**Kick-off: passive back support for warehouse pickers**

Our pickers stoop about 600 times a shift to lift cartons of up to 20 kg from the floor to 1 m. By the afternoon their lower backs are tired. We need a wearable back support, a passive exoskeleton with no motor or battery, that takes some of the work of stooping and rising.

**Help**
- At least 15 N m at the lower back in the working stoop (hips bent 50°, lower back 30°).
- No more than 40 N m at the deepest bend (hips 110°, lower back 45°).

**Wearer, middle size**
- Joint distances: knee to hip 405 mm, hip to lower back 150 mm, lower back to shoulders 450 mm.
- Girths over work clothes: ribs 950 to 1,050 mm, belt 950 to 1,080 mm, above the knee 440 to 510 mm, below it 360 to 430 mm.
- Free movement: knees to 90°, and 30° of side bend and twist, upright or stooped.

**Wear and use**
- Mass up to 2 kg.
- Nothing stands more than 30 mm off the clothes at the sides of the hips, where arms and cartons pass.
- The picker puts it on and takes it off alone, with safety boots on.
- For stairs and sitting he can switch the help off without losing his setting.
- Parts that wear out are changed on site without sewing.
- It works in unheated halls and yards, and stands sweat and rain.
- Truck drivers must see it easily. It does not replace the certified warning vest.

**Business**
- 300 a year.
- Works cost up to 300 EUR each.

Processes and suppliers are open. Please come back with a layout, the force path from shoulders to legs, and a check against each line above.

---

**What a stoop asks for**

In the working stoop the trunk leans 50 + 30 = 80° from upright. A 20 kg carton hanging below the shoulders then loads the lower back with 196 N × 0.45 m × sin 80° = 87 N m, before the trunk's own weight. The 15 N m asked for is relief, not replacement. The suit therefore needs no load hook. It needs a spring that winds up as the wearer bends and gives the work back as he rises. I lay the suit out in this stoop, because that is where it has to fit and pull.

**Spring at the hips or down the back**

The obvious layout is a spring hinge beside each hip on a light frame. For about 18 N m a side at full bend, a steel torsion spring at 1,000 MPa needs 5.7 mm wire. With 60 mm coils it takes six turns to wind through 110°, so it is 34 mm thick before any housing. That breaks the 30 mm limit at the hips. Wider coils would be flatter, but the two springs weigh about 0.45 kg at any width, and the frame comes on top.

Elastic bands down the back use the body as the frame. They run about 80 mm behind the lower back and 85 mm behind the hips, and leave the sides free. I choose two bands from between the shoulder blades, over the buttocks, to the backs of the thighs.

**Sizing the bands**

Bending lengthens the path by 85 × 0.873 + 80 × 0.524 = 116 mm in the working stoop and by 226 mm at the limits. Each band has 428 mm free between hook and lock tab, so it stretches 27% and 53%.

Woven rubber elastic, 50 × 1.2 mm and laid double, gives 76 N at 13% and 3.5 N for each further 1%. That makes 125 N and 215 N a band.
- Working stoop: 2 × 125 N × 0.08 m = 20 N m.
- Full bend: 2 × 215 N × 0.08 m = 34 N m.

A single ply would give half, 10 N m, which is too little. Folding one length over a hook gives both plies and leaves only one sewn end.

**Holding the upper end**

The bands pull the back of the vest down, as a rucksack does. The shoulder straps carry that over the shoulders to the chest panels, which would then ride up. Tying them down to the belt in front would pull the trunk forward and eat into the help. Instead a 25 mm stay on each side runs from the chest panel round the ribs to the foot of the back, and closes a ring.

I estimate at most 200 N in a stay. It climbs at 23°, so it pushes the foot of the back upward with 200 × sin 23° = 78 N. Foam can't take that, so a 12 × 3 mm bar of 6061-T6 lies in a slot of the back's foam on each side, from band anchor to stay tab. Straight and 282 mm long, it would buckle at π² × 69,000 × 27 / 282² = 230 N. The bend at the nape puts it about 20 mm out of line, which costs 78 × 20 / 18 = 87 MPa, or about 130 MPa as it bows. The alloy yields at about 240 MPa.

A 1 mm polypropylene spine plate ties the left fittings to the right. Four slots keep it off the spine, and a foam cushion lies under each bar.

Where a stay rounds the ribs, a 57 mm wide stiffener on foam spreads it: 200 N / (0.057 × 0.130 m) = 27 kPa.

**Letting corset and belt go past**

A band clamped under corset or belt can't stretch along its whole length. Under the corset, two felt strips of 4 mm each hold 8 mm open along the spine. The highest fitting there, the anchor's webbing over the hook, needs 7.7 mm.

Inside the belt, a 3 mm polypropylene plate on 6 mm felt spacers bridges two channels 62 mm wide. The doubled band is 2.5 mm thick, and 3.1 mm stays free over it.

Between corset and belt lies a stretch-knit waist panel. A 30° side bend lengthens its edge by 102 × 0.524 = 53 mm. Sewn at the corset's hem it would have 57 mm to do that in. Sewn high up inside the corset it has about 170 mm and stretches by about a third.

**Holding the lower end**

A thigh cuff alone would hold by grip only. So each leg gets a thigh cuff and a shin cuff, joined by two webbing links that take the pull to below the kneecap. The links pass just ahead of the knee's axis and stay taut as it bends. A neoprene panel pads them. A slit across the kneecap opens as the knee bends, so the neoprene needn't stretch there.

Panel and links are sewn to the cuffs' first turns only. With both flaps undone, a wrap opens along the inside of the leg and comes off over a boot.

A side-release buckle behind each thigh joins band to leg strap. The wearer opens it standing upright, when the band is just taut. The ladder bars keep the setting. The strap's tail is hemmed to three plies, 4.5 mm against a 4 mm slot, so it can't run out.

**Cutting for 300 suits**

The cost aim rules out our own moulds: one at 15,000 EUR would add 50 EUR to each suit in its first year.
- Cloth and the polypropylene sheets are cut by laser, straight from the pattern file. The spine plate is then formed to the nape, and the ends of the lumbar plate to the hips.
- Foam, felt and the knee panels' neoprene are cut on steel-rule dies, some of the foam and felt by laser.
- Webbing comes woven to width and is cut across by hot knife, which seals the ends.
- The bars are cut by laser, rolled to the nape and tumbled.

All cloth, felt and webbing is synthetic because of sweat and rain. Shells are mostly yellow polyester. Reflective grey are the rib straps, which cross the corset's back and go round the ribs, the cloth over the leg straps behind both thighs, two patches on the belly and one on the right thigh.

**Bought hardware**

At 215 N the 38 mm buckles (260 N steady) have a margin of 1.2, the stay locks (300 N) 1.4 and the G-hooks (330 N) 1.5. But a 30° side bend at full bend lengthens the outer band's path by a further 76 × 0.524 = 40 mm. That makes 248 N and leaves the thigh buckles only 1.05, so stronger ones must be found. Zip, 25 mm sternum buckle, elastic and binding are also catalogue goods. There are no cables or hoses.

**Order of sewing, and a new band**

Hook and loop tapes, rib straps and the belly panel's patches go onto shells and linings while these lie flat. Then each panel is stacked and bound. The back is built open: plate, foam, bars and shell, then anchors, shoulder straps, stay tabs, felt strips and corset. Its lining with the cushions goes on last and covers the seams.

Waist panel and belt strap are stitched to the belt before the lumbar pad goes in, so no seam closes a channel. The lumbar pad's own seams pass through slots in the plate. Bands and knee wraps come last.

To renew a band, its fold is slipped off the hook and pulled down through guide and belt, and the thigh buckle is opened. The new band comes with its lock tab and buckle socket already sewn on.

**Check against the brief**

- Help in the working stoop, 15 N m: 20 N m calculated, to be tested. If clothes and flesh give 30 mm, 16 N m is left.
- Deepest bend, 40 N m: 34 N m with the bands just taut upright, but missed once they are drawn in by more than about 40 mm. At 250 N a band they then also come close to the buckles' 260 N, and fitting instructions alone can't prevent that. Stops on the chest straps, stays and leg straps, set at the fitting, must end the draw where the bands are just taut upright. Behind each ladder bar the tail lies on its own strap, so the stops' shape and place have to be worked out.
- Joint distances: met as drawn from knee to hip, 405 mm, and from hip to lower back, 150 mm. The 450 mm to the shoulders isn't shown; the shoulder straps' reach has to be worked out.
- Fit: ribs 895 to 1,105 mm, belt 870 to 1,150, above the knee 410 to 540, below it 340 to 450. It covers the brief on paper, to be tried on wearers.
- Knees to 90°: to be tested.
- Side bend: free to 30° upright. Missed in the stoop, where a belt buckle meets the stay's pad at about 20° and pushes it aside up to 26°. The belt buckles must leave the pads' path, further forward on the belt; the place has to be worked out and may cost belt range.
- Twist to 30°: to be tested. The bands bend over the lumbar plate.
- Mass, 2 kg: estimated at 1.4 kg. A sum piece by piece comes nearer 1.6 kg. To be weighed.
- Stand-off at the hips, 30 mm: met, 17 mm over the belt buckles as drawn, 24 mm where a tight belt draws the front pad under them, and 25 mm at the lumbar pad's ends.
- On and off alone, over boots: zip, buckles and opening wraps are laid out for it, to be tried on wearers.
- Help off, setting kept: met, but only while standing upright.
- Worn parts changed without sewing: met for the bands, with their thigh sockets, for the knee wraps, which are clipped on whole at the thigh buckle, and for the plugs of the buckles at shoulders, sternum and belt, which unthread. Their sockets hang in sewn loops, so these still need repair buckles of the same rating, yet to be chosen, with a screwed-in steel pin for a bar: the old socket is cut away, and the pin goes through the loop. The zip, the linings of vest and belt, the belly's hook tape and the loop tape that it grips are sewn in, so there it is missed. May they go to a sewing shop?
- 600 stoops a shift, sweat, rain and cold: band life to be tested.
- Visibility: met by the yellow shells in daylight and lit halls. In a dark yard reflectors face a driver all round upright, and in a stoop from behind and the sides; whether he sees them easily has to be tried by headlight. From the front it is missed in a stoop. Those on the belly and the right thigh show only from the front. The rib straps, 38 mm wide, show from the back and the sides. In a stoop the back turns upward, and then the reflective cloth behind each thigh, 164 x 58 mm less what the leg strap's tail hides, still faces a driver behind. But the belly's reflectors then face the floor, and a driver ahead has only the one on the right thigh, 28 x 26 mm. The black webbing on the shoulder pads faces him, so it must become reflective too, at the same strength. The certified warning vest is still worn, and how the suit goes with it without hiding it has to be settled.
- 300 a year: met, no piece needs its own mould.
- Works cost, 300 EUR: not costed. Stock webbing, catalogue hardware and the lack of moulds serve it; the many sewn pieces work against it. Sewing hours and suppliers' prices must be added up before release.

Three weak spots remain. At full bend the shoulder strap may press with 215 / (0.070 × 0.065) = 47 kPa, so wear trials must judge that. And a long stride stretches the bands, so on longer walks the wearer will want the thigh buckles open. Last, each stay's tab turns by more than 50° over the edge of the back and presses there with up to 180 N, and no stiffener spreads it. The stay's stiffener and foam must reach back under the tab, past that edge, and be tried on wearers.

I have yet to draw the stops, longer stiffeners, moved belt buckles, stronger thigh buckles and reflective shoulder webbing into the model below. All of these hold up its release.

design.py (build123d, millimetres) builds the pieces and their assembly, and ends with product, the parts list, where each made piece names the folder of its shop programs. Its other words: bodies: what moves as one, the first standing still; joins: how the copies of a body hold; joints: a tree, each at 0 in the pose drawn; springs: their two ends; order: each copy with the way it comes from, and how far; show: about six seconds of the product at work; stands: false if it is held, hung or bolted down; mounted: what a wall, door or bench holds; slings: cloth or cord fast to two bodies; bends: pressed aside as the other moves; yearly: how many are made in a year; spec: the ratings, loads, sizes and flows of such a product; turn: leaves its place by turning. Part 1 of 2:

FILE: design.py
"""Passive soft back-support exosuit, as it is worn in a stoop. The wearer faces -x, and his left side is -y."""

import functools
import math
from collections import namedtuple
from itertools import takewhile

from build123d import *


# ---- Materials ----
CLOTH, LINING = 0.5, 0.3  # 600D polyester shell; lining of 210D polyester or mesh
COVERS = CLOTH + LINING
HEAVY_CLOTH = 1  # 1000D polyester of the keepers; stretch knit of waist and side panels; patches, hook tape, rib straps and 25 mm webbing
TAPE = 0.4  # edge binding; what crosses a bound edge lies this far above the shell
BINDING_FACE = 7  # how much of a panel's face the binding covers
BINDING_GAP = 0.4  # where its ends butt
BINDING_STEP, BINDING_SECTIONS = 5, 60  # it is lofted through sections, so far apart and so many at a time
WEB, WEB_W, NARROW_W = 1.5, 38, 25  # polyester webbing
BAND, BAND_W = 1.2, 50  # woven rubber elastic that stretches by 100%
BAND_FORCE, BAND_STRAIN, BAND_RATE = 76, 13, 3.5  # laid double: N at so many % of stretch, and N for each further 1%
LOOP_PILE = 1  # loop tape
NEOPRENE = 2
PLATE, SLIDE_PLATE = 1, 3  # impact polypropylene: spine plate and stay stiffeners, which a needle goes through, and lumbar plate
BAR, BAR_W = 3, 12  # aluminium bars of the back
BACK_FELT, BELT_FELT = 4, 6  # the strips that keep the bands' way open under corset and belt
STITCH_W, STITCH_H = 0.8, 0.3  # a row of stitches
SEAM_GAP = 0.1  # between a strap and its own return
SLIDE_GAP = 1  # between a strap and the keeper or guide that it slides under
LAP, NARROW_LAP = 57, 38  # a loaded seam, or webbing that is sewn back at a buckle, overlaps by one and a half widths
KEEPER_RAMP, KEEPER_FOOT, KEEPER_W, KEEPER_PLAY = 5, 8, 12, 3
TAPE_CORNER, HOOK_CORNER, INSERT_CORNER = 3, 8, 10  # patches and loop tape; hook tape on the cuffs; what lies inside a panel
PAD_FOAM, BACK_FOAM, YOKE_FOAM, CHEST_FOAM, BELLY_FOAM, BELT_FOAM = 4, BAR, 2, 2, 3, 5  # EVA cores
CUSHION_FOAM, LUMBAR_FOAM, SHOULDER_FOAM, STAY_FOAM = 8, 6, 5, 4  # EVA cushions

# Buckles and ladder locks: strap, its thickness, width, thickness, length, slot and bar; a side-release buckle's socket, wall and mouth
Buckle = namedtuple("Buckle", "strap gauge w h length slot bar socket wall ring", defaults=(0, 0, 0))
BUCKLE = Buckle(WEB_W, WEB, 43.5, 8.5, 63, 4, 4, 41, 1.5, 7.5)
SMALL_BUCKLE = Buckle(NARROW_W, HEAVY_CLOTH, 31, 8, 49, 3.5, 3.2, 31, 1.4, 6)
SMALL_LOCK = Buckle(NARROW_W, HEAVY_CLOTH, 34, 8, 23, 3.5, 6)
LOCK_BAR_END, THUMB_TAB, LOCK_PLAY, SLOT_CORNER = -2, 5, 2, 1  # the stays' ladder locks: where the fixed bar ends, the thumb tab, and the slots
HOOK_T, HOOK_BAR, HOOK_SLOT, HOOK_PRONG, HOOK_GATE = 3, 5, 4, 9, 2  # flat G-hook for 50 mm webbing
HOOK_L = 2 * HOOK_BAR + 2 * HOOK_SLOT + HOOK_PRONG

# ---- The axes: x, y, z ----
# The suit has no pivots: its axes are the wearer's own joints
KNEE_AXIS = (-2, 116, 137)
HIP_AXIS = (30, 85, 540)
LUMBAR_AXIS = (-60, 0, 660)
HIP_ARM, LUMBAR_ARM = 85, 80  # how far the bands lie behind them
HIP_POSE, KNEE_POSE, LUMBAR_POSE = 50, 5, 30  # flexion as drawn
HIP_RANGE, KNEE_RANGE, LUMBAR_RANGE = (-15, 110), (0, 90), (-15, 45)  # from upright; the hips go back in a stride
SIDE_RANGE, TWIST_RANGE = 30, 30

# ---- Sections: rows of (along, outward, fold radius) ----
# The cloth goes round the wearer in flats and single curves, where a body would also stretch it
BACK_AT = (-250, 781, 14)  # x, z and slope of the back, between the shoulder blades
NAPE_ROWS = [(0, 0), (32, 0, 80), (160, -68)]
SHOULDER_ROWS = [(-420, 748), (-472, 680, 80), (-474, 520, 45), (-400, 456)]  # side view
SHOULDER_Y, SHOULDER_SPLAY, SHOULDER_FOLD = -56, 12, 70
TAIL_X, TAIL_FOLD, CHEST_STRAP_FOLD = -461, 15, 30  # where the chest straps' tails hang
CHEST_AT = (-320, 481, 175)
CHEST_HALF = 174
CHEST_ROWS = [(0, 0), (45, 0, 130), (CHEST_HALF, -52, 70), (CHEST_HALF, -200)]
TONGUE_FOLD, STERNUM_FOLD = 20, 10
WING_ROOT, WING_KNUCKLE = (137, 0, 22), (-88, 150)
WING_SWEEP = 5  # the back narrows toward the waist
STAY_ROOT, STAY_KNUCKLE = (110, 0, 12), (-110, 110)
STAY_PAD_FOLD, STAY_PAD_SINK = 76, 2  # the stay's pad passes inside the chest panel
BELT_AT = (42, 677, 43)
BELT_DEPTH = 264
BELT_ROWS = [(0, 0), (122, 0, 40), (182, -70, 110), (182, -138, 70), (116, -BELT_DEPTH, 64), (0, -BELT_DEPTH)]
BAND_Y, BAND_SPLAY, BAND_FOLD, WAIST_FOLD = 56, 4, 20, 25  # the bands spread from their hooks toward the legs
LEG_Y, LEG_SPLAY = 62, -9
LOIN_ROWS = [(-12, 730), (22, 688)]  # side view: the bands dip from the foot of the back to the inside of the belt
SEAT_ROWS = [(93, 630), (112, 550, 200), (111, 440, 120), (74, 310)]  # side view
SEAT_FOLD, LEG_STRAP_FOLD = 50, 20
LEG_TAIL_AT, LEG_TAIL_SWING = 30, 17  # where a leg strap's tail leaves the thigh, and at what angle
KNEE_FRONT, KNEE_LEAN = (-56, 134.5), 10  # x and z of the kneecap, and how far the cuffs lean forward
THIGH_DEPTH, SHIN_DEPTH = 144, 120
THIGH_ROWS = [(0, 26, 56), (47, 73, 72), (107, 73, 62), (THIGH_DEPTH, 39, 44)]  # half of a cuff: back from the kneecap, outward, fold radius
SHIN_ROWS = [(0, 26, 56), (36, 62, 56), (92, 62, 48), (SHIN_DEPTH, 36, 38)]
KNEE_FLARE, KNEE_FLARE_V = 4, 50  # the knee panel widens at this angle, from the shin cuff to this height in the thigh cuff
KNEE_HOLLOW = (46, -34)  # between these heights the leg strap steps from cuff to cuff

# ---- Flat patterns: rows of (u, v, corner radius), or fields of (u0, u1, v0, v1) ----
CORSET_HALF = [(45, -80, 40), (118, -98, 25), (124, 28, 14), (300, 55, 300), (498, 50, 12), (498, 120, 12), (300, 136, 300), (106, 150, 18), (103, 247, 15)]
CORSET_VENTS = [(side * u, v, 84, 18, 90) for u in (28, 54, 80) for side in (1, -1) for v in (76, 176)]  # in its foam, over the inner back
YOKE_HALF = [*CORSET_HALF[:2], (122, 6, 12)]
RIB_ROOT, RIB_V = (1, 94), 90  # the rib straps' centre line: where it starts on the back, and where it ends on the wing
WING_LOOP_FIELD = (402, 489, 60, 112)
BACK_PAD_HALF = [(50, -108, 30), (112, -120, 20), (114, 60, 200), (100, 235, 12)]
PLATE_HALF = [(86, -102, 20), (88, -10, 60), (72, 110, 100), (94, 186, 40), (92, 230, 12)]
PLATE_SLOTS = [(0, v, 56, 36, 90) for v in (-58, 12, 82, 152)]  # keep the plate off the spine
BAR_U, BAR_V, BAR_CORNER, BAR_PLAY = 58, (-84, 198), 5, 0.5  # from a band's anchor to a stay's tab
CUSHION_W, CUSHION_Y, CUSHION_V, CUSHION_CORNER = 56, 62, (-96, 222), 20  # under the bars, from end to end
SPINE_STRIP_FIELD = (-14, 14, 0, 190)  # parts the two bands
STAY_START, STAY_SLANT = (50, 221), -23  # where a stay's tab starts on the back, and how it climbs toward the chest
STAY_LOCK_AT, STAY_L, STAY_TAIL = 42, 312, 70
STAY_PAD_HALF = [(-26, 19, 8), (32, 19, 40), (62, 30, 30), (306, 30, 24)]  # from the lock on; narrow where the stay runs straight
STAY_PAD_RIM, STAY_KEEPER_AT = 1.5, 73  # the foam stands so far beyond its stiffener
SHOULDER_W, SHOULDER_U, SHOULDER_CORNER = 70, (24, 354), 14
SHOULDER_CUSHION_U = (104, 292)
TENSION_START, SHOULDER_KEEPER_U, SHOULDER_BUCKLE_AT = 26, 160, 98
CHEST_STRAP_L, CHEST_TAIL = 168, 135
CHEST_OUTLINE = [(-34, -100, 12), (165, -76, 20), (165, -14, 15), (78, 24, 30), (82, 106, 80), (136, 216, 12), (74, 239, 12), (34, 80, 30), (-34, 14, 15)]
SIDE_OUTLINE = [(-22, -20, 3), (78, -24, 10), (120, -72, 20), (236, -112, 5), (236, -100, 3), (190, -47, 60), (163, -21, 40), (78, 6, 40), (-22, 6, 3)]
STERNUM_V, STERNUM_L, STERNUM_TAIL, STERNUM_BUCKLE_AT = 38, 116, 60, 12
ZIP_V, ZIP_W, ZIP_TEETH_W, ZIP_TEETH_H, ZIP_PITCH = (-98, 10), 34, 6, 2.5, 2.5  # size 5 zip
SLIDER_V, SLIDER_L, SLIDER_W, SLIDER_H = 0, 20, 12, 5.5
PULLER_CORD, PULLER_L, PULLER_W = 24, 15, 7
BELLY_HALF = [(146, -12, 12), (164, -125, 12)]
BELLY_PATCH_FIELD, BELLY_STRIPE_FIELD = (-106, 106, -117, -63), (-116, 116, -53, -36)
BELLY_HOOK_FIELD, BELLY_TAB_FIELD = (-80, 141, -92, -42), (84, 142, -98, -38)
REFLECTOR_U, REFLECTOR_V, REFLECTOR_L = (117, 142), -86, 60
WAIST_HALF = [(196, 17, 12), (118, 17, 3), (118, 80, 3), (235, 102, 100), (341, 102, 3)]  # down the back; it forks round the spine strips
HOOK_V, ANCHOR_L = 4, 108  # the bands hang under the corset, on tabs that reach up under the shoulder straps
BELT_HALF = [(95, -27, 60), (180, -30, 40), (245, -68, 70), (376, -62, 50), (364, 38, 45), (260, 56, 200)]
BELT_STRAP_V, BELT_BUCKLE_AT, BELT_TAIL = 2, 80, 118
FRONT_PAD_HALF = [(92, -46, 20), (92, 46, 25)]
BELT_PATCH_L, BELT_KEEPER_U = 84, 53
BACK_GUIDE_AT = 90  # below the hook
LUMBAR_W, LUMBAR_H, LUMBAR_V, LUMBAR_CORNER = 258, 66, 23, 12
LUMBAR_PLATE_HALF, SPACER_W, SPACER_H, CHANNEL_W = 124, 14, 52, 62
SIDE_SPACER_U = LUMBAR_PLATE_HALF - SPACER_W / 2
MIDDLE_SPACER_U = SIDE_SPACER_U - SPACER_W - CHANNEL_W
STITCH_SLOT_L, STITCH_SLOT_W = 32, 3  # in the lumbar plate, over the spacers
LOCK_AT, LOCK_CLEAR, LEG_TAIL, LEG_STRAP_L = 84, 56, 70, 274  # the buckle behind the thigh, which locks a band to its knee wrap
HEM_L, HEM_LAP = 16, 12  # a tail's hem from fold to fold, and the end that is tucked into it
THIGH_START, SHIN_START = -136, -104  # the cuffs' first turns begin on the inside of the leg, under the flaps
THIGH_OUTLINE = [(THIGH_START, 14, 12), (-45, 14, 150), (90, -2, 150), (160, 16, 60), (202, 50, 40), (268, 50, 40), (312, 22, 60), (446, 14, 300), (600, 10, 22), (592, 118, 22), (235, 126, 300), (90, 116, 300), (THIGH_START, 116, 12)]
SHIN_OUTLINE = [(SHIN_START, -115, 12), (60, -120, 150), (200, -94, 150), (434, -140, 20), (430, -66, 20), (242, -24, 50), (200, -42, 40), (158, -24, 50), (70, -48, 150), (SHIN_START, -46, 12)]
KNEE_TOP, LINK_RIM = (80, 38), 3  # the knee panel's upper edge between the links, and how far it stands beyond them
KNEE_SLIT = (0, -22, 102, 3, 0)  # across the kneecap, from link to link
LINK_START, LINK_SLANT, LINK_L = (23, -80), 52, 158  # a side link: from the front of the shin, past the knee's axis, to the side of the thigh
THIGH_LOOP_OUTLINE = [(THIGH_START + 9, 23, 3), (-45, 23, 150), (40, 14, 150), (128, 13, 3), (145, 107, 3), (THIGH_START + 9, 107, 3)]
SHIN_LOOP_FIELD = (SHIN_START + 9, 90, -107, -55)
THIGH_HOOK_FIELD = (356, 582, 28, 104)
THIGH_STITCH_ROWS = [((402, 28), (402, 104)), ((580, 30), (500, 66)), ((580, 102), (500, 66))]  # across the hook tape, and from its two end corners
SHIN_HOOK_OUTLINE = [(314, -107, 8), (422, -126, 8), (420, -75, 8), (314, -51, 8)]
SHIN_TAB_FIELD = (12, 42, -117, -107)
THIGH_TAB_FIELD = (472, 500, 72, 98)
STRAP_LOOP_HALF, STRAP_LOOP_V = 82, (56, 114)

# ---- Laying flat patterns round the wearer ----
FAR = 1500  # more than any pattern is long
Fold = namedtuple("Fold", "flat start width angle radius")  # where it begins in the pattern and in space; angle and radius are positive away from the wearer
Panel = namedtuple("Panel", "form outline foam")  # lining, foam and shell of one outline, bound round the edge


def arc(radius, angle):
    """The step along an arc that leaves along X and curls toward Z."""
    return Pos(radius * math.sin(angle), 0, radius * (1 - math.cos(angle))) * Rot(0, -math.degrees(angle), 0)


def across(plane):
    """The same place on the wearer's other side."""
    return Plane(*((p.X, -p.Y, p.Z) for p in (plane.origin, plane.x_dir, plane.z_dir)))


class Run:
    """Flat facets in a row, each with X along the run and Z away from the wearer, and the radii of the folds between them."""

    def __init__(self, facets, radii):
        self.facets, self.radii = list(facets), list(radii)
        self.turns = [math.copysign(1, b.x_dir.dot(a.z_dir)) for a, b in zip(self.facets, self.facets[1:])]

    def __getitem__(self, span):
        first, last, _ = span.indices(len(self.facets))
        return Run(self.facets[first:last], self.radii[first:last - 1])

    def then(self, radius, run):
        return Run(self.facets + run.facets, [*self.radii, radius, *run.radii])

    def raised(self, lift):
        return Run([f.offset(lift) for f in self.facets], [r - turn * lift for r, turn in zip(self.radii, self.turns)])

    def backward(self, face=1):
        """The other way along; face -1 turns the cloth over, as in a strap that doubles back."""
        return Run([Plane(f.origin, -f.x_dir, f.z_dir * face) for f in self.facets[::-1]], self.radii[::-1])

    def mirrored(self):
        return Run(map(across, self.facets), self.radii)

    def moved(self, place):
        return Run([Plane(place * f.location) for f in self.facets], self.radii)


def profile(plane, rows):
    """A run through rows (x, y, fold radius) of a plane; the wearer is on its right hand."""
    ways = [(Vector(a[:2]), (Vector(b[:2]) - Vector(a[:2])).normalized()) for a, b in zip(rows, rows[1:])]
    facets = [Plane(plane.from_local_coords(at), plane.x_dir * way.X + plane.y_dir * way.Y, plane.y_dir * way.X - plane.x_dir * way.Y) for at, way in ways]
    return Run(facets, [row[2] for row in rows[1:-1]])


def upright(facet):
    """The plane of a profile that starts along a facet."""
    return Plane(facet.origin, facet.x_dir, -facet.y_dir)


def crosswise(x, z, slope):
    """A facet on the wearer's middle plane that runs to his left; its normal leans back from the vertical by slope."""
    return Plane((x, 0, z), (0, -1, 0), (math.sin(math.radians(slope)), 0, math.cos(math.radians(slope))))


def lengthwise(facet, way):
    """The same facet, run toward the feet (1) or the head (-1) on the back, and the other way round on the chest."""
    return Plane(facet.origin, facet.y_dir * way, facet.z_dir)


def alone(facet):
    return Run([facet], [])


def splay(facet, y, angle):
    """Moves what lies on the middle plane out to y, and turns it there about the normal of a facet."""
    pivot = Pos(facet.origin)
    return Pos(0, y, 0) * pivot * Location((0, 0, 0), facet.z_dir, angle) * pivot.inverse()


class Form:
    """The surface that a piece lies on: runs that branch from one facet. That facet is the piece's XY plane, and the flat pattern's."""

    def __init__(self, *runs):
        self.place, self.arms = runs[0].facets[0], []
        for run in runs:
            self.arms.append([])
            for before, after, radius, turn in zip(run.facets, run.facets[1:], run.radii, run.turns):
                along = (before.z_dir * after.z_dir.dot(before.z_dir) - after.z_dir).normalized() * turn
                angle = math.radians(before.z_dir.get_angle(after.z_dir))
                corner = before.origin + along * ((after.origin - before.origin).dot(after.z_dir) / along.dot(after.z_dir))
                start = Plane(corner - along * (radius * math.tan(angle / 2)), along, before.z_dir)
                self.arms[-1].append((self.place.location.inverse() * start.location, turn * angle, turn * radius))

    @functools.cache
    def unrolled(self, lift):
        """The folds of each arm, for the layer that lies lift above the form."""
        arms = []
        for arm in self.arms:
            folds, flat, space = [], Location(), Pos(0, 0, lift)
            for start, angle, radius in arm:
                start, radius = start * Pos(0, 0, lift), radius - lift
                flat = flat * space.inverse() * start
                folds.append(Fold(flat, start, angle * radius, angle, radius))
                flat, space = flat * Pos(angle * radius, 0), start * arc(radius, angle)
            arms.append(folds)
        return arms

    def past(self, u, v, lift):
        """The last fold that a point of the pattern has entered (arm and number), and the point as seen from there."""
        for a, folds in enumerate(self.unrolled(lift)):
            spots = list(takewhile(lambda p: p.X > 0, ((f.flat.inverse() * Pos(u, v)).position for f in folds)))
            if spots:
                return a, len(spots) - 1, spots[-1]
        return None

    def frame(self, u, v, lift=0):
        """Where a point of the pattern comes to lie, with the pattern's own directions."""
        if not (found := self.past(u, v, lift)):
            return Pos(u, v, lift)
        a, k, spot = found
        fold = self.unrolled(lift)[a][k]
        rolled = min(spot.X, fold.width)
        return fold.start * arc(fold.radius, rolled / fold.radius) * Pos(spot.X - rolled, spot.Y) * Rot(*fold.flat.inverse().orientation)

    def graded(self, u, v, lift):
        """A point of the form's pattern in the pattern of an outer layer, which is longer round each fold."""
        if not (found := self.past(u, v, 0)):
            return u, v
        a, k, spot = found
        inner, outer = self.unrolled(0)[a][k], self.unrolled(lift)[a][k]
        spot = (outer.flat * Pos(spot.X + min(spot.X / inner.width, 1) * (outer.width - inner.width), spot.Y)).position
        return spot.X, spot.Y

    def wrap(self, pattern, lift, thick):
        """The flat pattern as a sheet that lies on the form, from lift to lift + thick."""
        laid, base = [], pattern.faces()
        for folds in self.unrolled(lift + thick / 2):
            rest, flat_to_space = base, None
            for fold in folds:
                before, inside, rest = (strip(rest, fold.flat, *span) for span in ((-FAR, 0), (0, fold.width), (fold.width, FAR)))
                if flat_to_space is None:
                    base = before
                else:
                    laid += [(face.moved(flat_to_space), flat_to_space) for face in before]
                laid += [item for face in inside for item in rolled_up(face.moved(fold.flat.inverse()), fold, thick)]
                flat_to_space = fold.start * arc(fold.radius, fold.angle) * Pos(-fold.width, 0, -thick / 2) * fold.flat.inverse()
            laid += [(face.moved(flat_to_space), flat_to_space) for face in rest if folds]
        laid += [(face.moved(Pos(0, 0, lift)), Location()) for face in base]
        underside = Shell([face for face, _ in laid])
        probe = underside.faces()[0]
        outward = Plane(min(laid, key=lambda item: (item[0].center() - probe.center()).length)[1]).z_dir
        return Solid.thicken(underside, math.copysign(thick, probe.normal_at().dot(outward)))


def strip(faces, flat, x0, x1):
    """What lies of these faces between two lines along a fold."""
    window = Face.make_rect(x1 - x0, 2 * FAR).moved(flat * Pos((x0 + x1) / 2, 0))
    return [part for face in faces for part in face.intersect(window) or [] if isinstance(part, Face) and part.area > 1e-4]


def rolled_up(face, fold, thick):
    """A strip of the pattern on the cylinder of its fold: the cylinder is trimmed by the strip as it is seen from above."""
    radius = fold.radius + thick / 2

    def seen(wire):
        spots = [[Vector(radius * math.sin((p.X / fold.width - 0.5) * fold.angle), p.Y) for p in e.positions([k / 12 for k in range(13)])] for e in wire.edges()]
        square = [min(max(p.X for p in s) - min(p.X for p in s), max(p.Y for p in s) - min(p.Y for p in s)) < 1e-6 for s in spots]
        return Wire([Edge.make_line(s[0], s[-1]) if line else Edge.make_spline(s, parameters=list(range(13))) for s, line in zip(spots, square)])

    cutter = Solid.extrude(Face(seen(face.outer_wire()), [seen(w) for w in face.inner_wires()]).moved(Pos(0, 0, -abs(radius))), (0, 0, 2 * abs(radius)))
    axis = Axis((0, 0, radius), (0, 1, 0))
    cylinder = Face.revolve(Edge.make_line((0, -FAR), (0, FAR)).rotate(axis, -70), 140, axis)
    middle = fold.start * Pos(0, 0, -thick / 2) * arc(radius, fold.angle / 2)
    return [(part.moved(middle), middle) for part in cylinder.intersect(cutter).faces()]


def both_halves(rows):
    """An outline from its left half."""
    return [*rows, *((-u, v, r) for u, v, r in rows[::-1])]


def both_edges(rows):
    """The outline of a piece that is the same to each side of its length, from one edge."""
    return [*rows, *((u, -v, r) for u, v, r in rows[::-1])]


def oblong(u0, u1, v0, v1, corner=0):
    return [(u0, v0, corner), (u1, v0, corner), (u1, v1, corner), (u0, v1, corner)]


def flat_pattern(form, outline, lift, slots=()):
    """The outline, rows of (u, v, corner radius), as it is cut for the layer at lift; slots are (u, v, length, width, angle)."""
    corners = [(form.graded(u, v, lift), radius) for u, v, radius in outline]
    with BuildSketch(mode=Mode.PRIVATE) as pattern:
        with BuildLine():
            Polyline([spot for spot, _ in corners], close=True)
        make_face()
        for spot, radius in corners:
            if radius:
                fillet(pattern.vertices().sort_by_distance(spot)[0], radius)
        for u, v, length, width, angle in slots:
            with Locations(form.graded(u, v, lift)):
                SlotOverall(length, width, rotation=angle, mode=Mode.SUBTRACT)
    return pattern.sketch


def ply(form, outline, lift, thick, slots=()):
    """One layer of cloth, foam or plastic: cut flat and laid on its form."""
    pattern = flat_pattern(form, outline, lift + thick / 2, slots)
    with BuildPart() as layer:
        add(form.wrap(pattern, lift, thick), clean=False)
    part = layer.part
    part.cut_from = (pattern, form, lift, thick, 1)
    return part


def webbing(form, start, end, width, lift, thick):
    """A straight length of webbing or tape, between two points of its flat pattern."""
    a, b = Vector(start), Vector(end)
    with BuildSketch(Plane((a + b) / 2, b - a, (0, 0, 1))) as pattern:
        Rectangle((b - a).length, width)
    with BuildPart() as strap:
        add(form.wrap(pattern.sketch, lift, thick), clean=False)
    part = strap.part
    part.cut_from = (pattern.sketch, form, lift, thick, 1)
    return part


def stitching(form, outline, lift, rows=()):
    """The stitches that go round a piece of hook tape, and the rows that cross it, as they show on the outside of a panel."""
    rim = flat_pattern(form, outline, lift + STITCH_H / 2)
    with BuildSketch() as row:
        add(rim)
        offset(amount=-STITCH_W, mode=Mode.SUBTRACT)
        for ends in rows:
            a, b = (Vector(form.graded(*end, lift + STITCH_H / 2)) for end in ends)
            SlotCenterPoint((a + b) / 2, b, STITCH_W)
        add(rim, mode=Mode.INTERSECT)
    with BuildPart() as thread:
        add(form.wrap(row.sketch, lift, STITCH_H), clean=False)
    return thread.part


def other_hand(part):
    """The piece for the wearer's right side: the same pattern, cut face down."""
    with BuildPart() as twin:
        add(mirror(part, Plane.XZ, mode=Mode.PRIVATE), clean=False)
    mirrored = twin.part
    if hasattr(part, "cut_from"):
        mirrored.cut_from = (*part.cut_from[:4], -1)
    return mirrored


def depth(panel):
    return panel.foam + COVERS


def lining(panel):
    return ply(panel.form, panel.outline, 0, LINING)


def core(panel, slots=()):
    return ply(panel.form, panel.outline, LINING, panel.foam, slots)


def shell(panel):
    return ply(panel.form, panel.outline, LINING + panel.foam, CLOTH)


def binding(panel):
    """Tape folded round the edge of a panel; its two ends butt."""
    half = depth(panel) / 2
    edge = flat_pattern(panel.form, panel.outline, half).face().outer_wire()
    length = edge.length
    lengths = math.ceil(length / BINDING_STEP / BINDING_SECTIONS)
    count = lengths * BINDING_SECTIONS
    steps = [(BINDING_GAP / 2 + k * (length - BINDING_GAP) / count) / length for k in range(count + 1)]
    spots = edge.positions(steps)
    sense = math.copysign(1, sum(a.cross(b).Z for a, b in zip(spots, spots[1:] + spots[:1])))
    with BuildSketch() as section:
        with Locations((-BINDING_FACE, 0)):
            SlotCenterToCenter(2 * BINDING_FACE, 2 * (half + TAPE))
            SlotCenterToCenter(2 * BINDING_FACE, 2 * half, mode=Mode.SUBTRACT)
        split(bisect_by=Plane.YZ.offset(-BINDING_FACE))
    rim, sections = section.sketch.face().outer_wire(), []
    for step, spot in zip(steps, spots):
        way = edge.tangent_at(step) * sense
        sections.append(rim.moved(panel.form.frame(spot.X, spot.Y, half) * Plane((0, 0, 0), (way.Y, -way.X, 0), -way).location))
    lofts = [Solid.make_loft(sections[k:k + BINDING_SECTIONS + 1]) for k in range(0, count, BINDING_SECTIONS)]
    skin = [face for piece in lofts for face in piece.faces() if face.geom_type != GeomType.PLANE]
    with BuildPart() as tape:
        add(Solid(Shell([Face(sections[0]), *skin, Face(sections[-1])])), clean=False)
    return tape.part


def both_ways(run, *more):
    """The form of a piece that runs to the left and to the right."""
    return Form(run, run.mirrored(), *more)


def fold_end(form, number, lift, arm=0):
    """How far along a straight strap, in its own pattern, a fold of one of its arms ends."""
    fold = form.unrolled(lift)[arm][number]
    here, further = ((fold.flat.inverse() * Pos(u, 0)).position.X for u in (0, 1))
    return (fold.width - here) / (further - here)


def starting(seat, run):
    """The run for a straight strap that lies along a seat on its first facet, and crosses its folds aslant."""
    return Run([seat, *run.facets[1:]], run.radii)


def slanted(run, u, v, angle):
    return starting(Plane(run.facets[0].location * Pos(u, v) * Rot(0, 0, angle)), run)


def seat_past(run, number, along):
    """The place on a straight strap that lies so far past one of its folds."""
    form = Form(run)
    return Plane(form.place.location * form.frame(fold_end(form, number, 0) + along, 0))


def doubled_back(run, seat, rows, gauge):
    """A strap that arrives along a run, goes round a buckle's bar through rows, and returns on top of itself."""
    loop = profile(upright(seat), [(-FAR, 0), *rows, (-FAR, 2 * gauge + SEAM_GAP)])
    return run.then(loop.radii[0], loop[1:-1]).then(loop.radii[-1], run.raised(2 * gauge + SEAM_GAP).backward(-1))


def sewn_loop(run, seat, bar_end, buckle):
    """Up through the slot, back over the bar, and down onto itself, where it is stitched."""
    t = buckle.gauge
    up, top, down = bar_end + 1.55 * t, buckle.h + 1.4 * t, bar_end - buckle.bar - 2 * t
    return doubled_back(run, seat, [(up, 0, 2 * t), (up, top, 2 * t), (down, top, 2 * t), (down - top, 2 * t + SEAM_GAP, 2 * t)], t)


def hook_loop(run, seat, bar, height, gauge):
    """Round a bar of the flat hook, which ends at the seat and lies so high over it, and down onto itself."""
    up, top, down = 1.6 * gauge, height + HOOK_T + SEAM_GAP + gauge, -bar - gauge
    return doubled_back(run, seat, [(up, 0, 2 * gauge), (up, top, 2 * gauge), (down, top, 2 * gauge), (down - top, 2 * gauge + SEAM_GAP, 2 * gauge)], gauge)


def ladder_loop(run, seat, buckle):
    """Up through the inner slot, over the middle bar, down the outer slot, and out under the end bar, which pinches it."""
    t = buckle.gauge
    middle = buckle.length - buckle.socket - 1.5 * buckle.bar - buckle.slot
    half, top = buckle.bar / 2 + 1.55 * t, buckle.h + 1.6 * t
    return doubled_back(run, seat, [(half - middle, 0, 2 * t), (half - middle, top, 2 * t), (-half - middle, top, 2 * t), (-half - middle, 2 * t + SEAM_GAP, t)], t)


def hemmed(run, length, gauge):
    """The run's last facet ends so far on in a hem that is folded twice and sewn: its three plies are thicker than a buckle's slot is wide."""
    tuck = gauge + SEAM_GAP
    eye = tuck + 3.2 * gauge  # the folds stand open, where the seam would draw them flat
    hem = profile(upright(run.facets[-1]), [(0, 0), (length, 0, gauge), (length, -eye, gauge), (length - HEM_L, -eye, gauge), (length - HEM_L, -tuck, gauge), (length, -tuck)])
    return run.then(hem.radii[0], hem[1:])


def seat_on(facet, along):
    return Plane(facet.origin + facet.x_dir * along, facet.x_dir, facet.z_dir)


def turned_round(seat):
    return Plane(seat.origin, -seat.x_dir, seat.z_dir)


def keeper_form(width, height):
    """A strip that is tacked down at both ends and bridges a strap."""
    return both_ways(profile(upright(crosswise(0, 0, 0)), [(0, 0), (width / 2 + KEEPER_PLAY, 0, 2 * HEAVY_CLOTH), (width / 2 + KEEPER_PLAY + KEEPER_RAMP, -height, 3 * HEAVY_CLOTH), (FAR, -height)]))


# ---- The forms of the suit ----
PAD = PAD_FOAM + COVERS

# Back: padded inner back, shoulder straps on it, the bands, and the yellow corset over them
BACK = crosswise(*BACK_AT)
NAPE = profile(upright(lengthwise(BACK, -1)), NAPE_ROWS)
BACK_PAD = Panel(Form(alone(BACK), NAPE), both_halves(BACK_PAD_HALF), BACK_FOAM + PLATE)
ON_BACK = depth(BACK_PAD) + TAPE
UNDER_CORSET = depth(BACK_PAD) + 2 * BACK_FELT
LEFT_SHOULDER = splay(NAPE.facets[1], SHOULDER_Y, SHOULDER_SPLAY)
ON_ANCHOR = ON_BACK + 2 * WEB + SEAM_GAP  # a band's anchor lies double under the root of a shoulder strap
SHOULDER = NAPE[1:].raised(ON_ANCHOR + TAPE).then(SHOULDER_FOLD, profile(Plane.XZ, SHOULDER_ROWS).backward(-1).backward()).moved(LEFT_SHOULDER)
SHOULDER_PAD = Panel(Form(SHOULDER), oblong(*SHOULDER_U, -SHOULDER_W / 2, SHOULDER_W / 2, SHOULDER_CORNER), PAD_FOAM)
ON_SHOULDER = SHOULDER.raised(PAD + TAPE)
SHOULDER_SEAT = seat_on(ON_SHOULDER.facets[2], SHOULDER_BUCKLE_AT)
TENSION_STRAP = Form(sewn_loop(ON_SHOULDER[:3], SHOULDER_SEAT, BUCKLE.bar - BUCKLE.socket, BUCKLE))
UNDER_BACK = -CUSHION_FOAM - COVERS - TAPE
CUSHION = Panel(Form(alone(BACK).raised(UNDER_BACK), NAPE.raised(UNDER_BACK)), oblong(-CUSHION_W / 2, CUSHION_W / 2, *CUSHION_V, CUSHION_CORNER), CUSHION_FOAM)
ON_TENSION = ON_ANCHOR + PAD + 3 * TAPE + WEB

# Front: chest panels, side panels, the corset's wings, and the belly panel over their ends
CHEST = profile(upright(crosswise(*CHEST_AT)), CHEST_ROWS)
ON_CHEST = CHEST_FOAM + COVERS + TAPE
WING_LIFT = ON_CHEST + HEAVY_CLOTH + TAPE
TONGUE = SHOULDER[2:].raised(-ON_CHEST - TAPE).backward()
CHEST_PANEL = Panel(Form(CHEST[1:2].then(TONGUE_FOLD, TONGUE), CHEST[1:], CHEST[:2].backward()), CHEST_OUTLINE, CHEST_FOAM)
CORSET_BASE = BACK.offset(UNDER_CORSET)
WING = profile(upright(CORSET_BASE), [(0, 0), WING_ROOT, (CHEST_HALF + WING_LIFT, *WING_KNUCKLE), (CHEST_HALF + WING_LIFT, -FAR)])
WING = WING[:1].then(WING_ROOT[2], WING[1:2].moved(splay(CORSET_BASE, 0, WING_SWEEP))).then(WING_KNUCKLE[1], WING[2:])
WING = WING.then(CHEST_ROWS[2][2] + WING_LIFT, CHEST[1:2].raised(WING_LIFT).backward())
CORSET_NAPE = alone(CORSET_BASE).then(NAPE_ROWS[1][2] + ON_TENSION, NAPE[1:].raised(ON_TENSION))
CORSET = Panel(Form(CORSET_NAPE, WING, WING.mirrored()), both_halves(CORSET_HALF), PAD_FOAM)
YOKE = Panel(Form(CORSET_NAPE.raised(PAD + 2 * TAPE)), both_halves(YOKE_HALF), YOKE_FOAM)
BELLY = Panel(both_ways(CHEST.raised(WING_LIFT + PAD + LOOP_PILE + HEAVY_CLOTH)), both_halves(BELLY_HALF), BELLY_FOAM)
# A stay goes straight from the foot of the back, round the ribs and under the wing, onto a chest panel
FLANK = profile(upright(BACK.offset(ON_BACK)), [(0, 0), STAY_ROOT, (CHEST_HALF + ON_CHEST, *STAY_KNUCKLE), (CHEST_HALF + ON_CHEST, -FAR)])
FLANK = slanted(FLANK.then(CHEST_ROWS[2][2] + ON_CHEST, CHEST[1:2].raised(ON_CHEST).backward()), *STAY_START, STAY_SLANT)
STAY_SEAT = seat_past(FLANK, 0, STAY_LOCK_AT)
STAY_TAB = Form(sewn_loop(FLANK[:2], STAY_SEAT, LOCK_BAR_END, SMALL_LOCK))
PAST_LOCK = starting(STAY_SEAT, FLANK[1:])
STAY = Form(ladder_loop(PAST_LOCK[:2].backward(), turned_round(STAY_SEAT), SMALL_LOCK)[1:], PAST_LOCK)
STAY_PAD = Form(PAST_LOCK[:2].then(STAY_PAD_FOLD, CHEST[1:2].raised(-STAY_PAD_SINK).backward()))
# The chest strap comes up the chest panel to the buckle's plug; its tail goes back down and hangs free
CHEST_RISE = alone(lengthwise(CHEST.facets[1], 1)).raised(ON_CHEST).then(TONGUE_FOLD + ON_CHEST, TONGUE[:1].raised(ON_CHEST)).then(CHEST_STRAP_FOLD, alone(turned_round(SHOULDER_SEAT)))
HANGING = alone(Plane((TAIL_X, 0, 0), (0, 0, -1), (1, 0, 0))).moved(LEFT_SHOULDER)
CHEST_STRAP = Form(ladder_loop(CHEST_RISE[1:], turned_round(SHOULDER_SEAT), BUCKLE)[1:].then(TAIL_FOLD, HANGING), CHEST_RISE.backward())
STERNUM = Run(CHEST[:2].raised(ON_CHEST).facets, [STERNUM_FOLD]).then(CHEST_ROWS[2][2] + ON_CHEST, CHEST[2:].raised(ON_CHEST))
STERNUM_SEAT = turned_round(seat_on(STERNUM.facets[0], -STERNUM_BUCKLE_AT))
STERNUM_FIXED = Form(sewn_loop(STERNUM[:2].backward(), STERNUM_SEAT, SMALL_BUCKLE.bar - SMALL_BUCKLE.socket, SMALL_BUCKLE)[1:], STERNUM)
STERNUM_PULLED = Form(ladder_loop(STERNUM[:2].mirrored().backward(), turned_round(STERNUM_SEAT), SMALL_BUCKLE)[1:], STERNUM.mirrored())

# Belt
WAIST = crosswise(*BELT_AT)
GIRDLE = profile(upright(WAIST), BELT_ROWS)
BELT = Panel(both_ways(GIRDLE), both_halves(BELT_HALF), BELT_FOAM)
ON_BELT = depth(BELT) + TAPE
APRON = alone(Plane(WAIST.offset(-BELT_DEPTH).origin, WAIST.x_dir, -WAIST.z_dir))
FRONT_PAD = Panel(both_ways(APRON.then(BELT_ROWS[4][2], GIRDLE[3:4].raised(-ON_BELT - TAPE).backward())), both_halves(FRONT_PAD_HALF), BELT_FOAM)
BELT_SEAT = seat_on(GIRDLE.raised(ON_BELT).facets[3], BELT_BUCKLE_AT)
OVER_WAIST_PANEL = GIRDLE[:1].raised(HEAVY_CLOTH).then(BELT_ROWS[1][2], GIRDLE[1:4])
BELT_STRAP = both_ways(sewn_loop(OVER_WAIST_PANEL.raised(ON_BELT), BELT_SEAT, BUCKLE.bar - BUCKLE.socket, BUCKLE))
FRONT_STRAP = both_ways(ladder_loop(APRON.then(BELT_ROWS[4][2], GIRDLE[3:4].backward()).raised(ON_BELT), turned_round(BELT_SEAT), BUCKLE))
DOWN_BACK, DOWN_BELT = alone(lengthwise(BACK, 1)), alone(lengthwise(WAIST, 1))
WAIST_PANEL = Form(DOWN_BACK.raised(UNDER_CORSET - TAPE - HEAVY_CLOTH).then(WAIST_FOLD, DOWN_BELT.raised(ON_BELT)))
LUMBAR_PAD = Panel(both_ways(GIRDLE[:2].raised(-BELT_FELT - SLIDE_PLATE - TAPE - LUMBAR_FOAM - COVERS)), oblong(-LUMBAR_W / 2, LUMBAR_W / 2, LUMBAR_V - LUMBAR_H / 2, LUMBAR_V + LUMBAR_H / 2, LUMBAR_CORNER), LUMBAR_FOAM)

# Bands: from a hook between the shoulder blades, over the stay's tab, inside the belt and over the buttock
BAND_PLIES = 2 * BAND + SEAM_GAP
BAND_RISE = HEAVY_CLOTH + TAPE
ANCHOR_SEAT = slanted(DOWN_BACK.raised(ON_BACK), HOOK_V + HOOK_BAR, -BAND_Y, -BAND_SPLAY).facets[0]
OVER_NAPE = starting(turned_round(ANCHOR_SEAT), NAPE.raised(ON_BACK))
ANCHOR = Form(hook_loop(OVER_NAPE.backward(), ANCHOR_SEAT, HOOK_BAR, BAND_RISE + BAND + SEAM_GAP, WEB)[1:], OVER_NAPE)
PRONG_SEAT = seat_on(ANCHOR_SEAT, HOOK_BAR + 2 * HOOK_SLOT).offset(BAND_RISE)
BAND_WAY = alone(PRONG_SEAT).then(BAND_FOLD, profile(Plane.XZ, LOIN_ROWS)).then(SEAT_FOLD, DOWN_BELT.raised(TAPE - BELT_FELT)).then(SEAT_FOLD, profile(Plane.XZ, SEAT_ROWS))
ELASTIC = Form(hook_loop(BAND_WAY.backward(), turned_round(PRONG_SEAT), HOOK_PRONG, BAND + SEAM_GAP, BAND)[len(BAND_WAY.radii):], BAND_WAY)
BAND_HEAD, BAND_FOOT = (fold_end(ELASTIC, -1, BAND / 2, arm) + way * (LOCK_AT - LOCK_CLEAR) for arm, way in ((0, 1), (1, -1)))

# Legs
LEG = splay(WAIST, -LEG_Y, LEG_SPLAY)
LEAN = math.radians(KNEE_LEAN)
KNEE = Plane(LEG * Plane((KNEE_FRONT[0], 0, KNEE_FRONT[1]), (math.cos(LEAN), 0, math.sin(LEAN)), (math.sin(LEAN), 0, -math.cos(LEAN))).location)
FLAP_LIFT = PAD + LOOP_PILE + HEAVY_CLOTH


def cuff_runs(rows):
    """Round the leg from the kneecap: outside and back, then the flap over the first turn; and the start of the first turn, on the inside."""
    inside = [(a, -b, r) for a, b, r in rows[::-1]]
    turn = profile(KNEE, [(0, 0), *rows, *inside, *rows[:3]])
    return turn[:6].then(rows[2][2] - 2 * FLAP_LIFT, turn[6:].raised(FLAP_LIFT)), profile(KNEE, [*inside, (0, 0)]).backward()


THIGH_RUNS, SHIN_RUNS = cuff_runs(THIGH_ROWS), cuff_runs(SHIN_ROWS)
THIGH_CUFF = Panel(Form(*THIGH_RUNS), THIGH_OUTLINE, PAD_FOAM)
SHIN_CUFF = Panel(Form(*SHIN_RUNS), SHIN_OUTLINE, PAD_FOAM)
# The knee panel lies inside both cuffs: against them in front, and a link's thickness further in at the sides
IN_CUFFS = profile(Plane.XY, [(0, 0), *THIGH_ROWS[:3]]).raised(-TAPE - HEAVY_CLOTH - NEOPRENE)
KNEE_SIDE = Plane(IN_CUFFS.facets[2].location * Pos(0, KNEE_FLARE_V) * Rot(KNEE_FLARE, 0, 0))
KNEECAP, KNEE_CHEEK = IN_CUFFS.facets[0].offset(HEAVY_CLOTH), IN_CUFFS.facets[1]
KNEE_FOLD = KNEE_CHEEK.z_dir.dot(KNEE_CHEEK.origin - KNEECAP.origin) / (1 - KNEE_CHEEK.z_dir.dot(KNEECAP.z_dir))  # one curve across the kneecap
ROUND_KNEE = Run([KNEECAP, KNEE_CHEEK, KNEE_SIDE], [KNEE_FOLD, IN_CUFFS.radii[1]])
KNEE_PANEL = Form(ROUND_KNEE.moved(KNEE.location), ROUND_KNEE.mirrored().moved(KNEE.location))
LINK = Form(slanted(ROUND_KNEE.moved(KNEE.location).raised(NEOPRENE), *LINK_START, LINK_SLANT))
THIGH_REAR = Plane(KNEE.from_local_coords((THIGH_DEPTH + PAD + TAPE + WEB + 2 * SEAM_GAP, 0)), -KNEE.y_dir, KNEE.x_dir)
ROUND_THIGH = THIGH_RUNS[0].raised(PAD + TAPE)
STRAP_LOOP = Form(alone(THIGH_REAR).then(ROUND_THIGH.radii[4], ROUND_THIGH[5:7]), alone(turned_round(THIGH_REAR)).then(ROUND_THIGH.radii[3], ROUND_THIGH[2:4].backward()))
LOCK_SEAT = seat_past(BAND_WAY, -1, LOCK_AT).offset(BAND_PLIES)
UP_BAND = starting(turned_round(LOCK_SEAT), BAND_WAY[-2:].raised(BAND_PLIES).backward())
LOCK_TAB = Form(sewn_loop(UP_BAND.backward(), LOCK_SEAT, BUCKLE.bar - BUCKLE.socket, BUCKLE)[1:], UP_BAND)
BEHIND_THIGH, BEHIND_SHIN = THIGH_DEPTH + PAD + TAPE, SHIN_DEPTH + PAD + TAPE
BEHIND_KNEE = profile(Plane(KNEE.origin, KNEE.x_dir, KNEE.y_dir), [(BEHIND_THIGH, FAR), (BEHIND_THIGH, KNEE_HOLLOW[0], LEG_STRAP_FOLD), (BEHIND_SHIN, KNEE_HOLLOW[1], LEG_STRAP_FOLD), (BEHIND_SHIN, -FAR)])
DOWN_LEG = alone(LOCK_SEAT).then(LEG_STRAP_FOLD, BEHIND_KNEE)
THROUGH_PLUG = ladder_loop(DOWN_LEG[:1].backward(), turned_round(LOCK_SEAT), BUCKLE)
OFF_THIGH = alone(Plane(seat_on(LOCK_SEAT, LEG_TAIL_AT).offset(2 * WEB + SEAM_GAP).location * Rot(0, -LEG_TAIL_SWING, 0) * Rot(180, 0, 0)))
LEG_STRAP = Form(hemmed(THROUGH_PLUG.then(TAIL_FOLD, OFF_THIGH), LEG_TAIL, WEB), DOWN_LEG)


def keeper(width, height, breadth):
    reach = width / 2 + KEEPER_PLAY + KEEPER_RAMP + KEEPER_FOOT
    return webbing(keeper_form(width, height), (-reach, 0), (reach, 0), breadth, 0, HEAVY_CLOTH)


def rib_strap(end):
    return webbing(CORSET.form, RIB_ROOT, CORSET.form.graded(end, RIB_V, PAD + HEAVY_CLOTH / 2), WEB_W, PAD, HEAVY_CLOTH)


# ---- Inner back ----
def make_back_lining():
    return lining(BACK_PAD)


def make_back_core():
    """Its two slots hold the bars in line."""
    head, foot = (BACK_PAD.form.graded(BAR_U, v, LINING + PLATE + BAR / 2)[1] for v in BAR_V)
    slots = [(u, (head + foot) / 2, foot - head + 2 * BAR_PLAY, BAR_W + BAR_PLAY, 90) for u in (BAR_U, -BAR_U)]
    return ply(BACK_PAD.form, BACK_PAD.outline, LINING + PLATE, BACK_FOAM, slots)


def make_spine_plate():
    """Takes the pressure of bands and bars off the spine. Anchors and stay tabs are stitched through it, and it ties the left ones to the right."""
    return ply(BACK_PAD.form, both_halves(PLATE_HALF), LINING, PLATE, PLATE_SLOTS)


def make_back_bar():
    """The strut between a band's anchor and a stay's tab, whose bar tacks close the two ends of its pocket. A stay pushes it with 78 N at most;
    with no help from plate or wearer it buckles at 230 N."""
    return ply(BACK_PAD.form, oblong(-BAR_W / 2, BAR_W / 2, *BAR_V, BAR_CORNER), LINING + PLATE, BAR)


def make_back_shell():
    return shell(BACK_PAD)


def make_back_binding():
    return binding(BACK_PAD)


def make_cushion_lining():
    return lining(CUSHION)


def make_cushion_core():
    return core(CUSHION)


def make_cushion_shell():
    return shell(CUSHION)


def make_cushion_binding():
    return binding(CUSHION)


def make_spine_strip():
    """Two of these, one on the other, carry the corset, so that a channel stays open for a band on each side."""
    return ply(BACK_PAD.form, oblong(*SPINE_STRIP_FIELD, INSERT_CORNER), depth(BACK_PAD), BACK_FELT)


def make_back_guide():
    """Keeps a band in its channel as the wearer twists."""
    return keeper(BAND_W, TAPE + BAND_RISE + BAND_PLIES + SLIDE_GAP, NARROW_W)


@functools.cache
def make_left_anchor():
    """Holds a band's hook. Its two ends lie under the shoulder strap, and are box-stitched with it through the back's shell and plate, round the head of a bar."""
    return webbing(ANCHOR, (-ANCHOR_L, 0), (fold_end(ANCHOR, 1, WEB / 2) + ANCHOR_L, 0), BAND_W, 0, WEB)


def make_right_anchor():
    return other_hand(make_left_anchor())


# ---- Shoulders ----
def make_shoulder_lining():
    return lining(SHOULDER_PAD)


def make_shoulder_core():
    return core(SHOULDER_PAD)


def make_shoulder_shell():
    return shell(SHOULDER_PAD)


def make_shoulder_binding():
    return binding(SHOULDER_PAD)


def make_shoulder_cushion():
    """Mesh-faced foam, as wide as the pad, so that all of it bears."""
    return ply(SHOULDER_PAD.form, oblong(*SHOULDER_CUSHION_U, -SHOULDER_W / 2, SHOULDER_W / 2, SHOULDER_CORNER), -TAPE - SHOULDER_FOAM, SHOULDER_FOAM)


def make_tension_strap():
    """From a band's anchor to the buckle's socket, stitched along the shoulder pad; the pad's front end lies free on the chest panel."""
    return webbing(TENSION_STRAP, (TENSION_START, 0), (fold_end(TENSION_STRAP, 5, WEB / 2) + LAP, 0), WEB_W, 0, WEB)


def make_shoulder_keeper():
    """High enough for the doubled end of the tension strap."""
    return keeper(WEB_W, 2 * WEB + SLIDE_GAP, KEEPER_W)


@functools.cache
def make_left_chest_strap():
    """Only its last lap is stitched to the chest panel, which leaves 90 mm to draw in: that shortens the shoulder strap, lifts the back and tightens the band."""
    return webbing(CHEST_STRAP, (-CHEST_STRAP_L, 0), (fold_end(CHEST_STRAP, 3, WEB / 2) + CHEST_TAIL, 0), WEB_W, 0, WEB)


def make_right_chest_strap():
    return other_hand(make_left_chest_strap())


# ---- Chest ----
@functools.cache
def make_left_chest_lining():
    return lining(CHEST_PANEL)


@functools.cache
def make_left_chest_core():
    return core(CHEST_PANEL)


@functools.cache
def make_left_chest_shell():
    return shell(CHEST_PANEL)


@functools.cache
def make_left_chest_binding():
    return binding(CHEST_PANEL)


@functools.cache
def make_left_side_panel():
    """Stretch knit, sewn to the wing at its tip only: it gives 40 mm to a larger chest, and the wing slides over it on a smaller one."""
    return ply(CHEST_PANEL.form, SIDE_OUTLINE, ON_CHEST, HEAVY_CLOTH)


@functools.cache
def make_left_stay():
    """Holds the chest panel down against the shoulder strap; it is box-stitched in line with that, and its tail is pulled forward to fit the vest."""
    return webbing(STAY, (-STAY_L, 0), (fold_end(STAY, 3, HEAVY_CLOTH / 2) + STAY_TAIL, 0), NARROW_W, 0, HEAVY_CLOTH)


@functools.cache
def make_left_stay_tab():
    """Box-stitched through the back's shell and plate across the foot of a bar, and looped round the stay's ladder lock."""
    return webbing(STAY_TAB, (0, 0), (fold_end(STAY_TAB, 4, HEAVY_CLOTH / 2) + NARROW_LAP, 0), NARROW_W, 0, HEAVY_CLOTH)


@functools.cache
def make_left_stay_pad():
    """Mesh-faced foam under lock and stay, sewn to the stay's tab. Its front end lies free inside the chest panel, so that it still pads a stay that is let out."""
    return ply(STAY_PAD, both_edges(STAY_PAD_HALF), -PLATE - STAY_FOAM, STAY_FOAM)


@functools.cache
def make_left_stay_stiffener():
    """Spreads the stay's pressure over the width of the pad: 15 kPa on the ribs in this stoop, and 27 kPa at full bend."""
    rim = [(u - math.copysign(STAY_PAD_RIM, u) * (k in (0, len(STAY_PAD_HALF) - 1)), v - STAY_PAD_RIM, r) for k, (u, v, r) in enumerate(STAY_PAD_HALF)]
    return ply(STAY_PAD, both_edges(rim), -PLATE, PLATE)


def make_stay_keeper():
    """Holds the stay and its tail on the middle of the pad."""
    return keeper(NARROW_W, 2 * HEAVY_CLOTH + SLIDE_GAP, KEEPER_W)


def make_right_chest_lining():
    return other_hand(make_left_chest_lining())


def make_right_chest_core():
    return other_hand(make_left_chest_core())


def make_right_chest_shell():
    return other_hand(make_left_chest_shell())


def make_right_chest_binding():
    return other_hand(make_left_chest_binding())

def make_right_side_panel():
    return other_hand(make_left_side_panel())


def make_right_stay():
    return other_hand(make_left_stay())


def make_right_stay_tab():
    return other_hand(make_left_stay_tab())


def make_right_stay_pad():
    return other_hand(make_left_stay_pad())


def make_right_stay_stiffener():
    return other_hand(make_left_stay_stiffener())


def make_fixed_sternum_strap():
    return webbing(STERNUM_FIXED, (-STERNUM_L, 0), (fold_end(STERNUM_FIXED, 3, HEAVY_CLOTH / 2) + NARROW_LAP, 0), NARROW_W, 0, HEAVY_CLOTH)


def make_pulled_sternum_strap():
    return webbing(STERNUM_PULLED, (-STERNUM_L, 0), (fold_end(STERNUM_PULLED, 3, HEAVY_CLOTH / 2) + STERNUM_TAIL, 0), NARROW_W, 0, HEAVY_CLOTH)


# ---- Corset and belly panel ----
def make_corset_lining():
    return lining(CORSET)


def make_corset_core():
    return core(CORSET, CORSET_VENTS)


def make_corset_shell():
    return shell(CORSET)


def make_corset_binding():
    return binding(CORSET)


def make_yoke_lining():
    return lining(YOKE)


def make_yoke_core():
    return core(YOKE)


def make_yoke_shell():
    return shell(YOKE)


def make_yoke_binding():
    return binding(YOKE)


def make_left_rib_strap():
    """Reflective, like the right one, to show from the back and the sides. It ends at the loop tape."""
    return rib_strap(WING_LOOP_FIELD[0] - WEB)


def make_right_rib_strap():
    """It runs on under the belly panel, which is sewn to it."""
    return other_hand(rib_strap(WING_LOOP_FIELD[1]))


def make_wing_loop():
    return ply(CORSET.form, oblong(*WING_LOOP_FIELD, TAPE_CORNER), PAD, LOOP_PILE)


def make_belly_lining():
    return lining(BELLY)


def make_belly_core():
    return core(BELLY)


def make_belly_shell():
    return shell(BELLY)


def make_belly_binding():
    return binding(BELLY)


def make_belly_hook():
    """The left wing grips it anywhere: 190 mm tighter than drawn, with its tip under the right wing's, or 20 mm looser."""
    return ply(BELLY.form, oblong(*BELLY_HOOK_FIELD, TAPE_CORNER), -HEAVY_CLOTH, HEAVY_CLOTH)


def make_belly_tab():
    """Fastens the panel's right end for good; the left end opens on its hook tape."""
    return other_hand(ply(BELLY.form, oblong(*BELLY_TAB_FIELD, TAPE_CORNER), -HEAVY_CLOTH, HEAVY_CLOTH))


def make_belly_patch():
    return ply(BELLY.form, oblong(*BELLY_PATCH_FIELD, TAPE_CORNER), depth(BELLY), HEAVY_CLOTH)


def make_belly_stripe():
    return ply(BELLY.form, oblong(*BELLY_STRIPE_FIELD), depth(BELLY), HEAVY_CLOTH)


def make_reflector():
    return ply(BELLY.form, oblong(*REFLECTOR_U, -REFLECTOR_L / 2, REFLECTOR_L / 2), depth(BELLY), CLOTH)


# ---- Waist and belt ----
def make_waist_panel():
    """Joins corset and belt over the bands. It is stitched at its two ends only, high up inside the corset and with the belt strap to the belt,
    so that all of its length stretches or folds as the lower back moves."""
    return ply(WAIST_PANEL, both_edges(WAIST_HALF), 0, HEAVY_CLOTH)


def make_belt_lining():
    return lining(BELT)


def make_belt_core():
    return core(BELT)


def make_belt_shell():
    return shell(BELT)


def make_belt_binding():
    return binding(BELT)


def make_belt_strap():
    end = fold_end(BELT_STRAP, 6, WEB / 2) + LAP
    return webbing(BELT_STRAP, (-end, 0), (end, 0), WEB_W, 0, WEB)


def make_front_strap():
    """Both tails are pulled forward to tighten the belt. It is stitched to the front pad under the patch only, so the plugs run up to the
    keepers, and the pad's ends slip under the hip wings."""
    end = fold_end(FRONT_STRAP, 4, WEB / 2) + BELT_TAIL
    return webbing(FRONT_STRAP, (-end, 0), (end, 0), WEB_W, 0, WEB)


def make_front_pad_lining():
    return lining(FRONT_PAD)


def make_front_pad_core():
    return core(FRONT_PAD)


def make_front_pad_shell():
    return shell(FRONT_PAD)


def make_front_pad_binding():
    return binding(FRONT_PAD)


def make_belt_keeper():
    return keeper(WEB_W, TAPE + 2 * WEB + SLIDE_GAP, KEEPER_W)


def make_belt_patch():
    return webbing(FRONT_STRAP, (-BELT_PATCH_L / 2, 0), (BELT_PATCH_L / 2, 0), WEB_W, WEB, HEAVY_CLOTH)


def make_lumbar_plate():
    """Bridges the two channels, so that the belt's pressure passes the bands by; they slide on it. A belt drawn to 100 N bends it by half of the
    3 mm that are free over a band. The seams from pad to belt go through its slots."""
    slots = [(side * u, LUMBAR_V, STITCH_SLOT_L, STITCH_SLOT_W, 90) for u in (MIDDLE_SPACER_U, SIDE_SPACER_U) for side in (1, -1)]
    return ply(BELT.form, oblong(-LUMBAR_PLATE_HALF, LUMBAR_PLATE_HALF, LUMBAR_V - SPACER_H / 2, LUMBAR_V + SPACER_H / 2, TAPE_CORNER), -BELT_FELT - SLIDE_PLATE, SLIDE_PLATE, slots)


def spacer(u):
    return ply(BELT.form, oblong(u - SPACER_W / 2, u + SPACER_W / 2, -SPACER_H / 2, SPACER_H / 2, TAPE_CORNER), -BELT_FELT, BELT_FELT)


def make_middle_spacer():
    """The inner wall of a band's channel."""
    return spacer(MIDDLE_SPACER_U)


def make_side_spacer():
    """The outer wall, which also keeps the band from sliding off the buttock."""
    return spacer(SIDE_SPACER_U)


def make_lumbar_lining():
    return lining(LUMBAR_PAD)


def make_lumbar_core():
    return core(LUMBAR_PAD)


def make_lumbar_shell():
    return shell(LUMBAR_PAD)


def make_lumbar_binding():
    return binding(LUMBAR_PAD)


# ---- Bands and leg straps ----
@functools.cache
def make_left_band():
    """The suit's spring: one length of elastic, folded over its hook, and drawn as this stoop stretches it. To renew it, the fold is
    slipped off the hook and pulled down through the guides, and the buckle behind the thigh is opened."""
    return webbing(ELASTIC, (BAND_FOOT, 0), (BAND_HEAD, 0), BAND_W, 0, BAND)


def make_right_band():
    return other_hand(make_left_band())


@functools.cache
def make_left_lock_tab():
    """Looped round the bar of the buckle's socket, and box-stitched to both ends of the band. The wearer opens this buckle, standing upright, for stairs and sitting."""
    return webbing(LOCK_TAB, (-LOCK_CLEAR - LAP, 0), (fold_end(LOCK_TAB, 3, WEB / 2) + LAP, 0), WEB_W, 0, WEB)


def make_right_lock_tab():
    return other_hand(make_left_lock_tab())


@functools.cache
def make_left_leg_strap():
    """From the buckle's plug to the thigh cuff, where it is box-stitched under the strap loop, and across the hollow of the knee to the shin cuff.
    Its tail can be let out as far as its hem."""
    return webbing(LEG_STRAP, (-LEG_STRAP_L, 0), (fold_end(LEG_STRAP, -1, WEB / 2) + HEM_LAP, 0), WEB_W, 0, WEB)
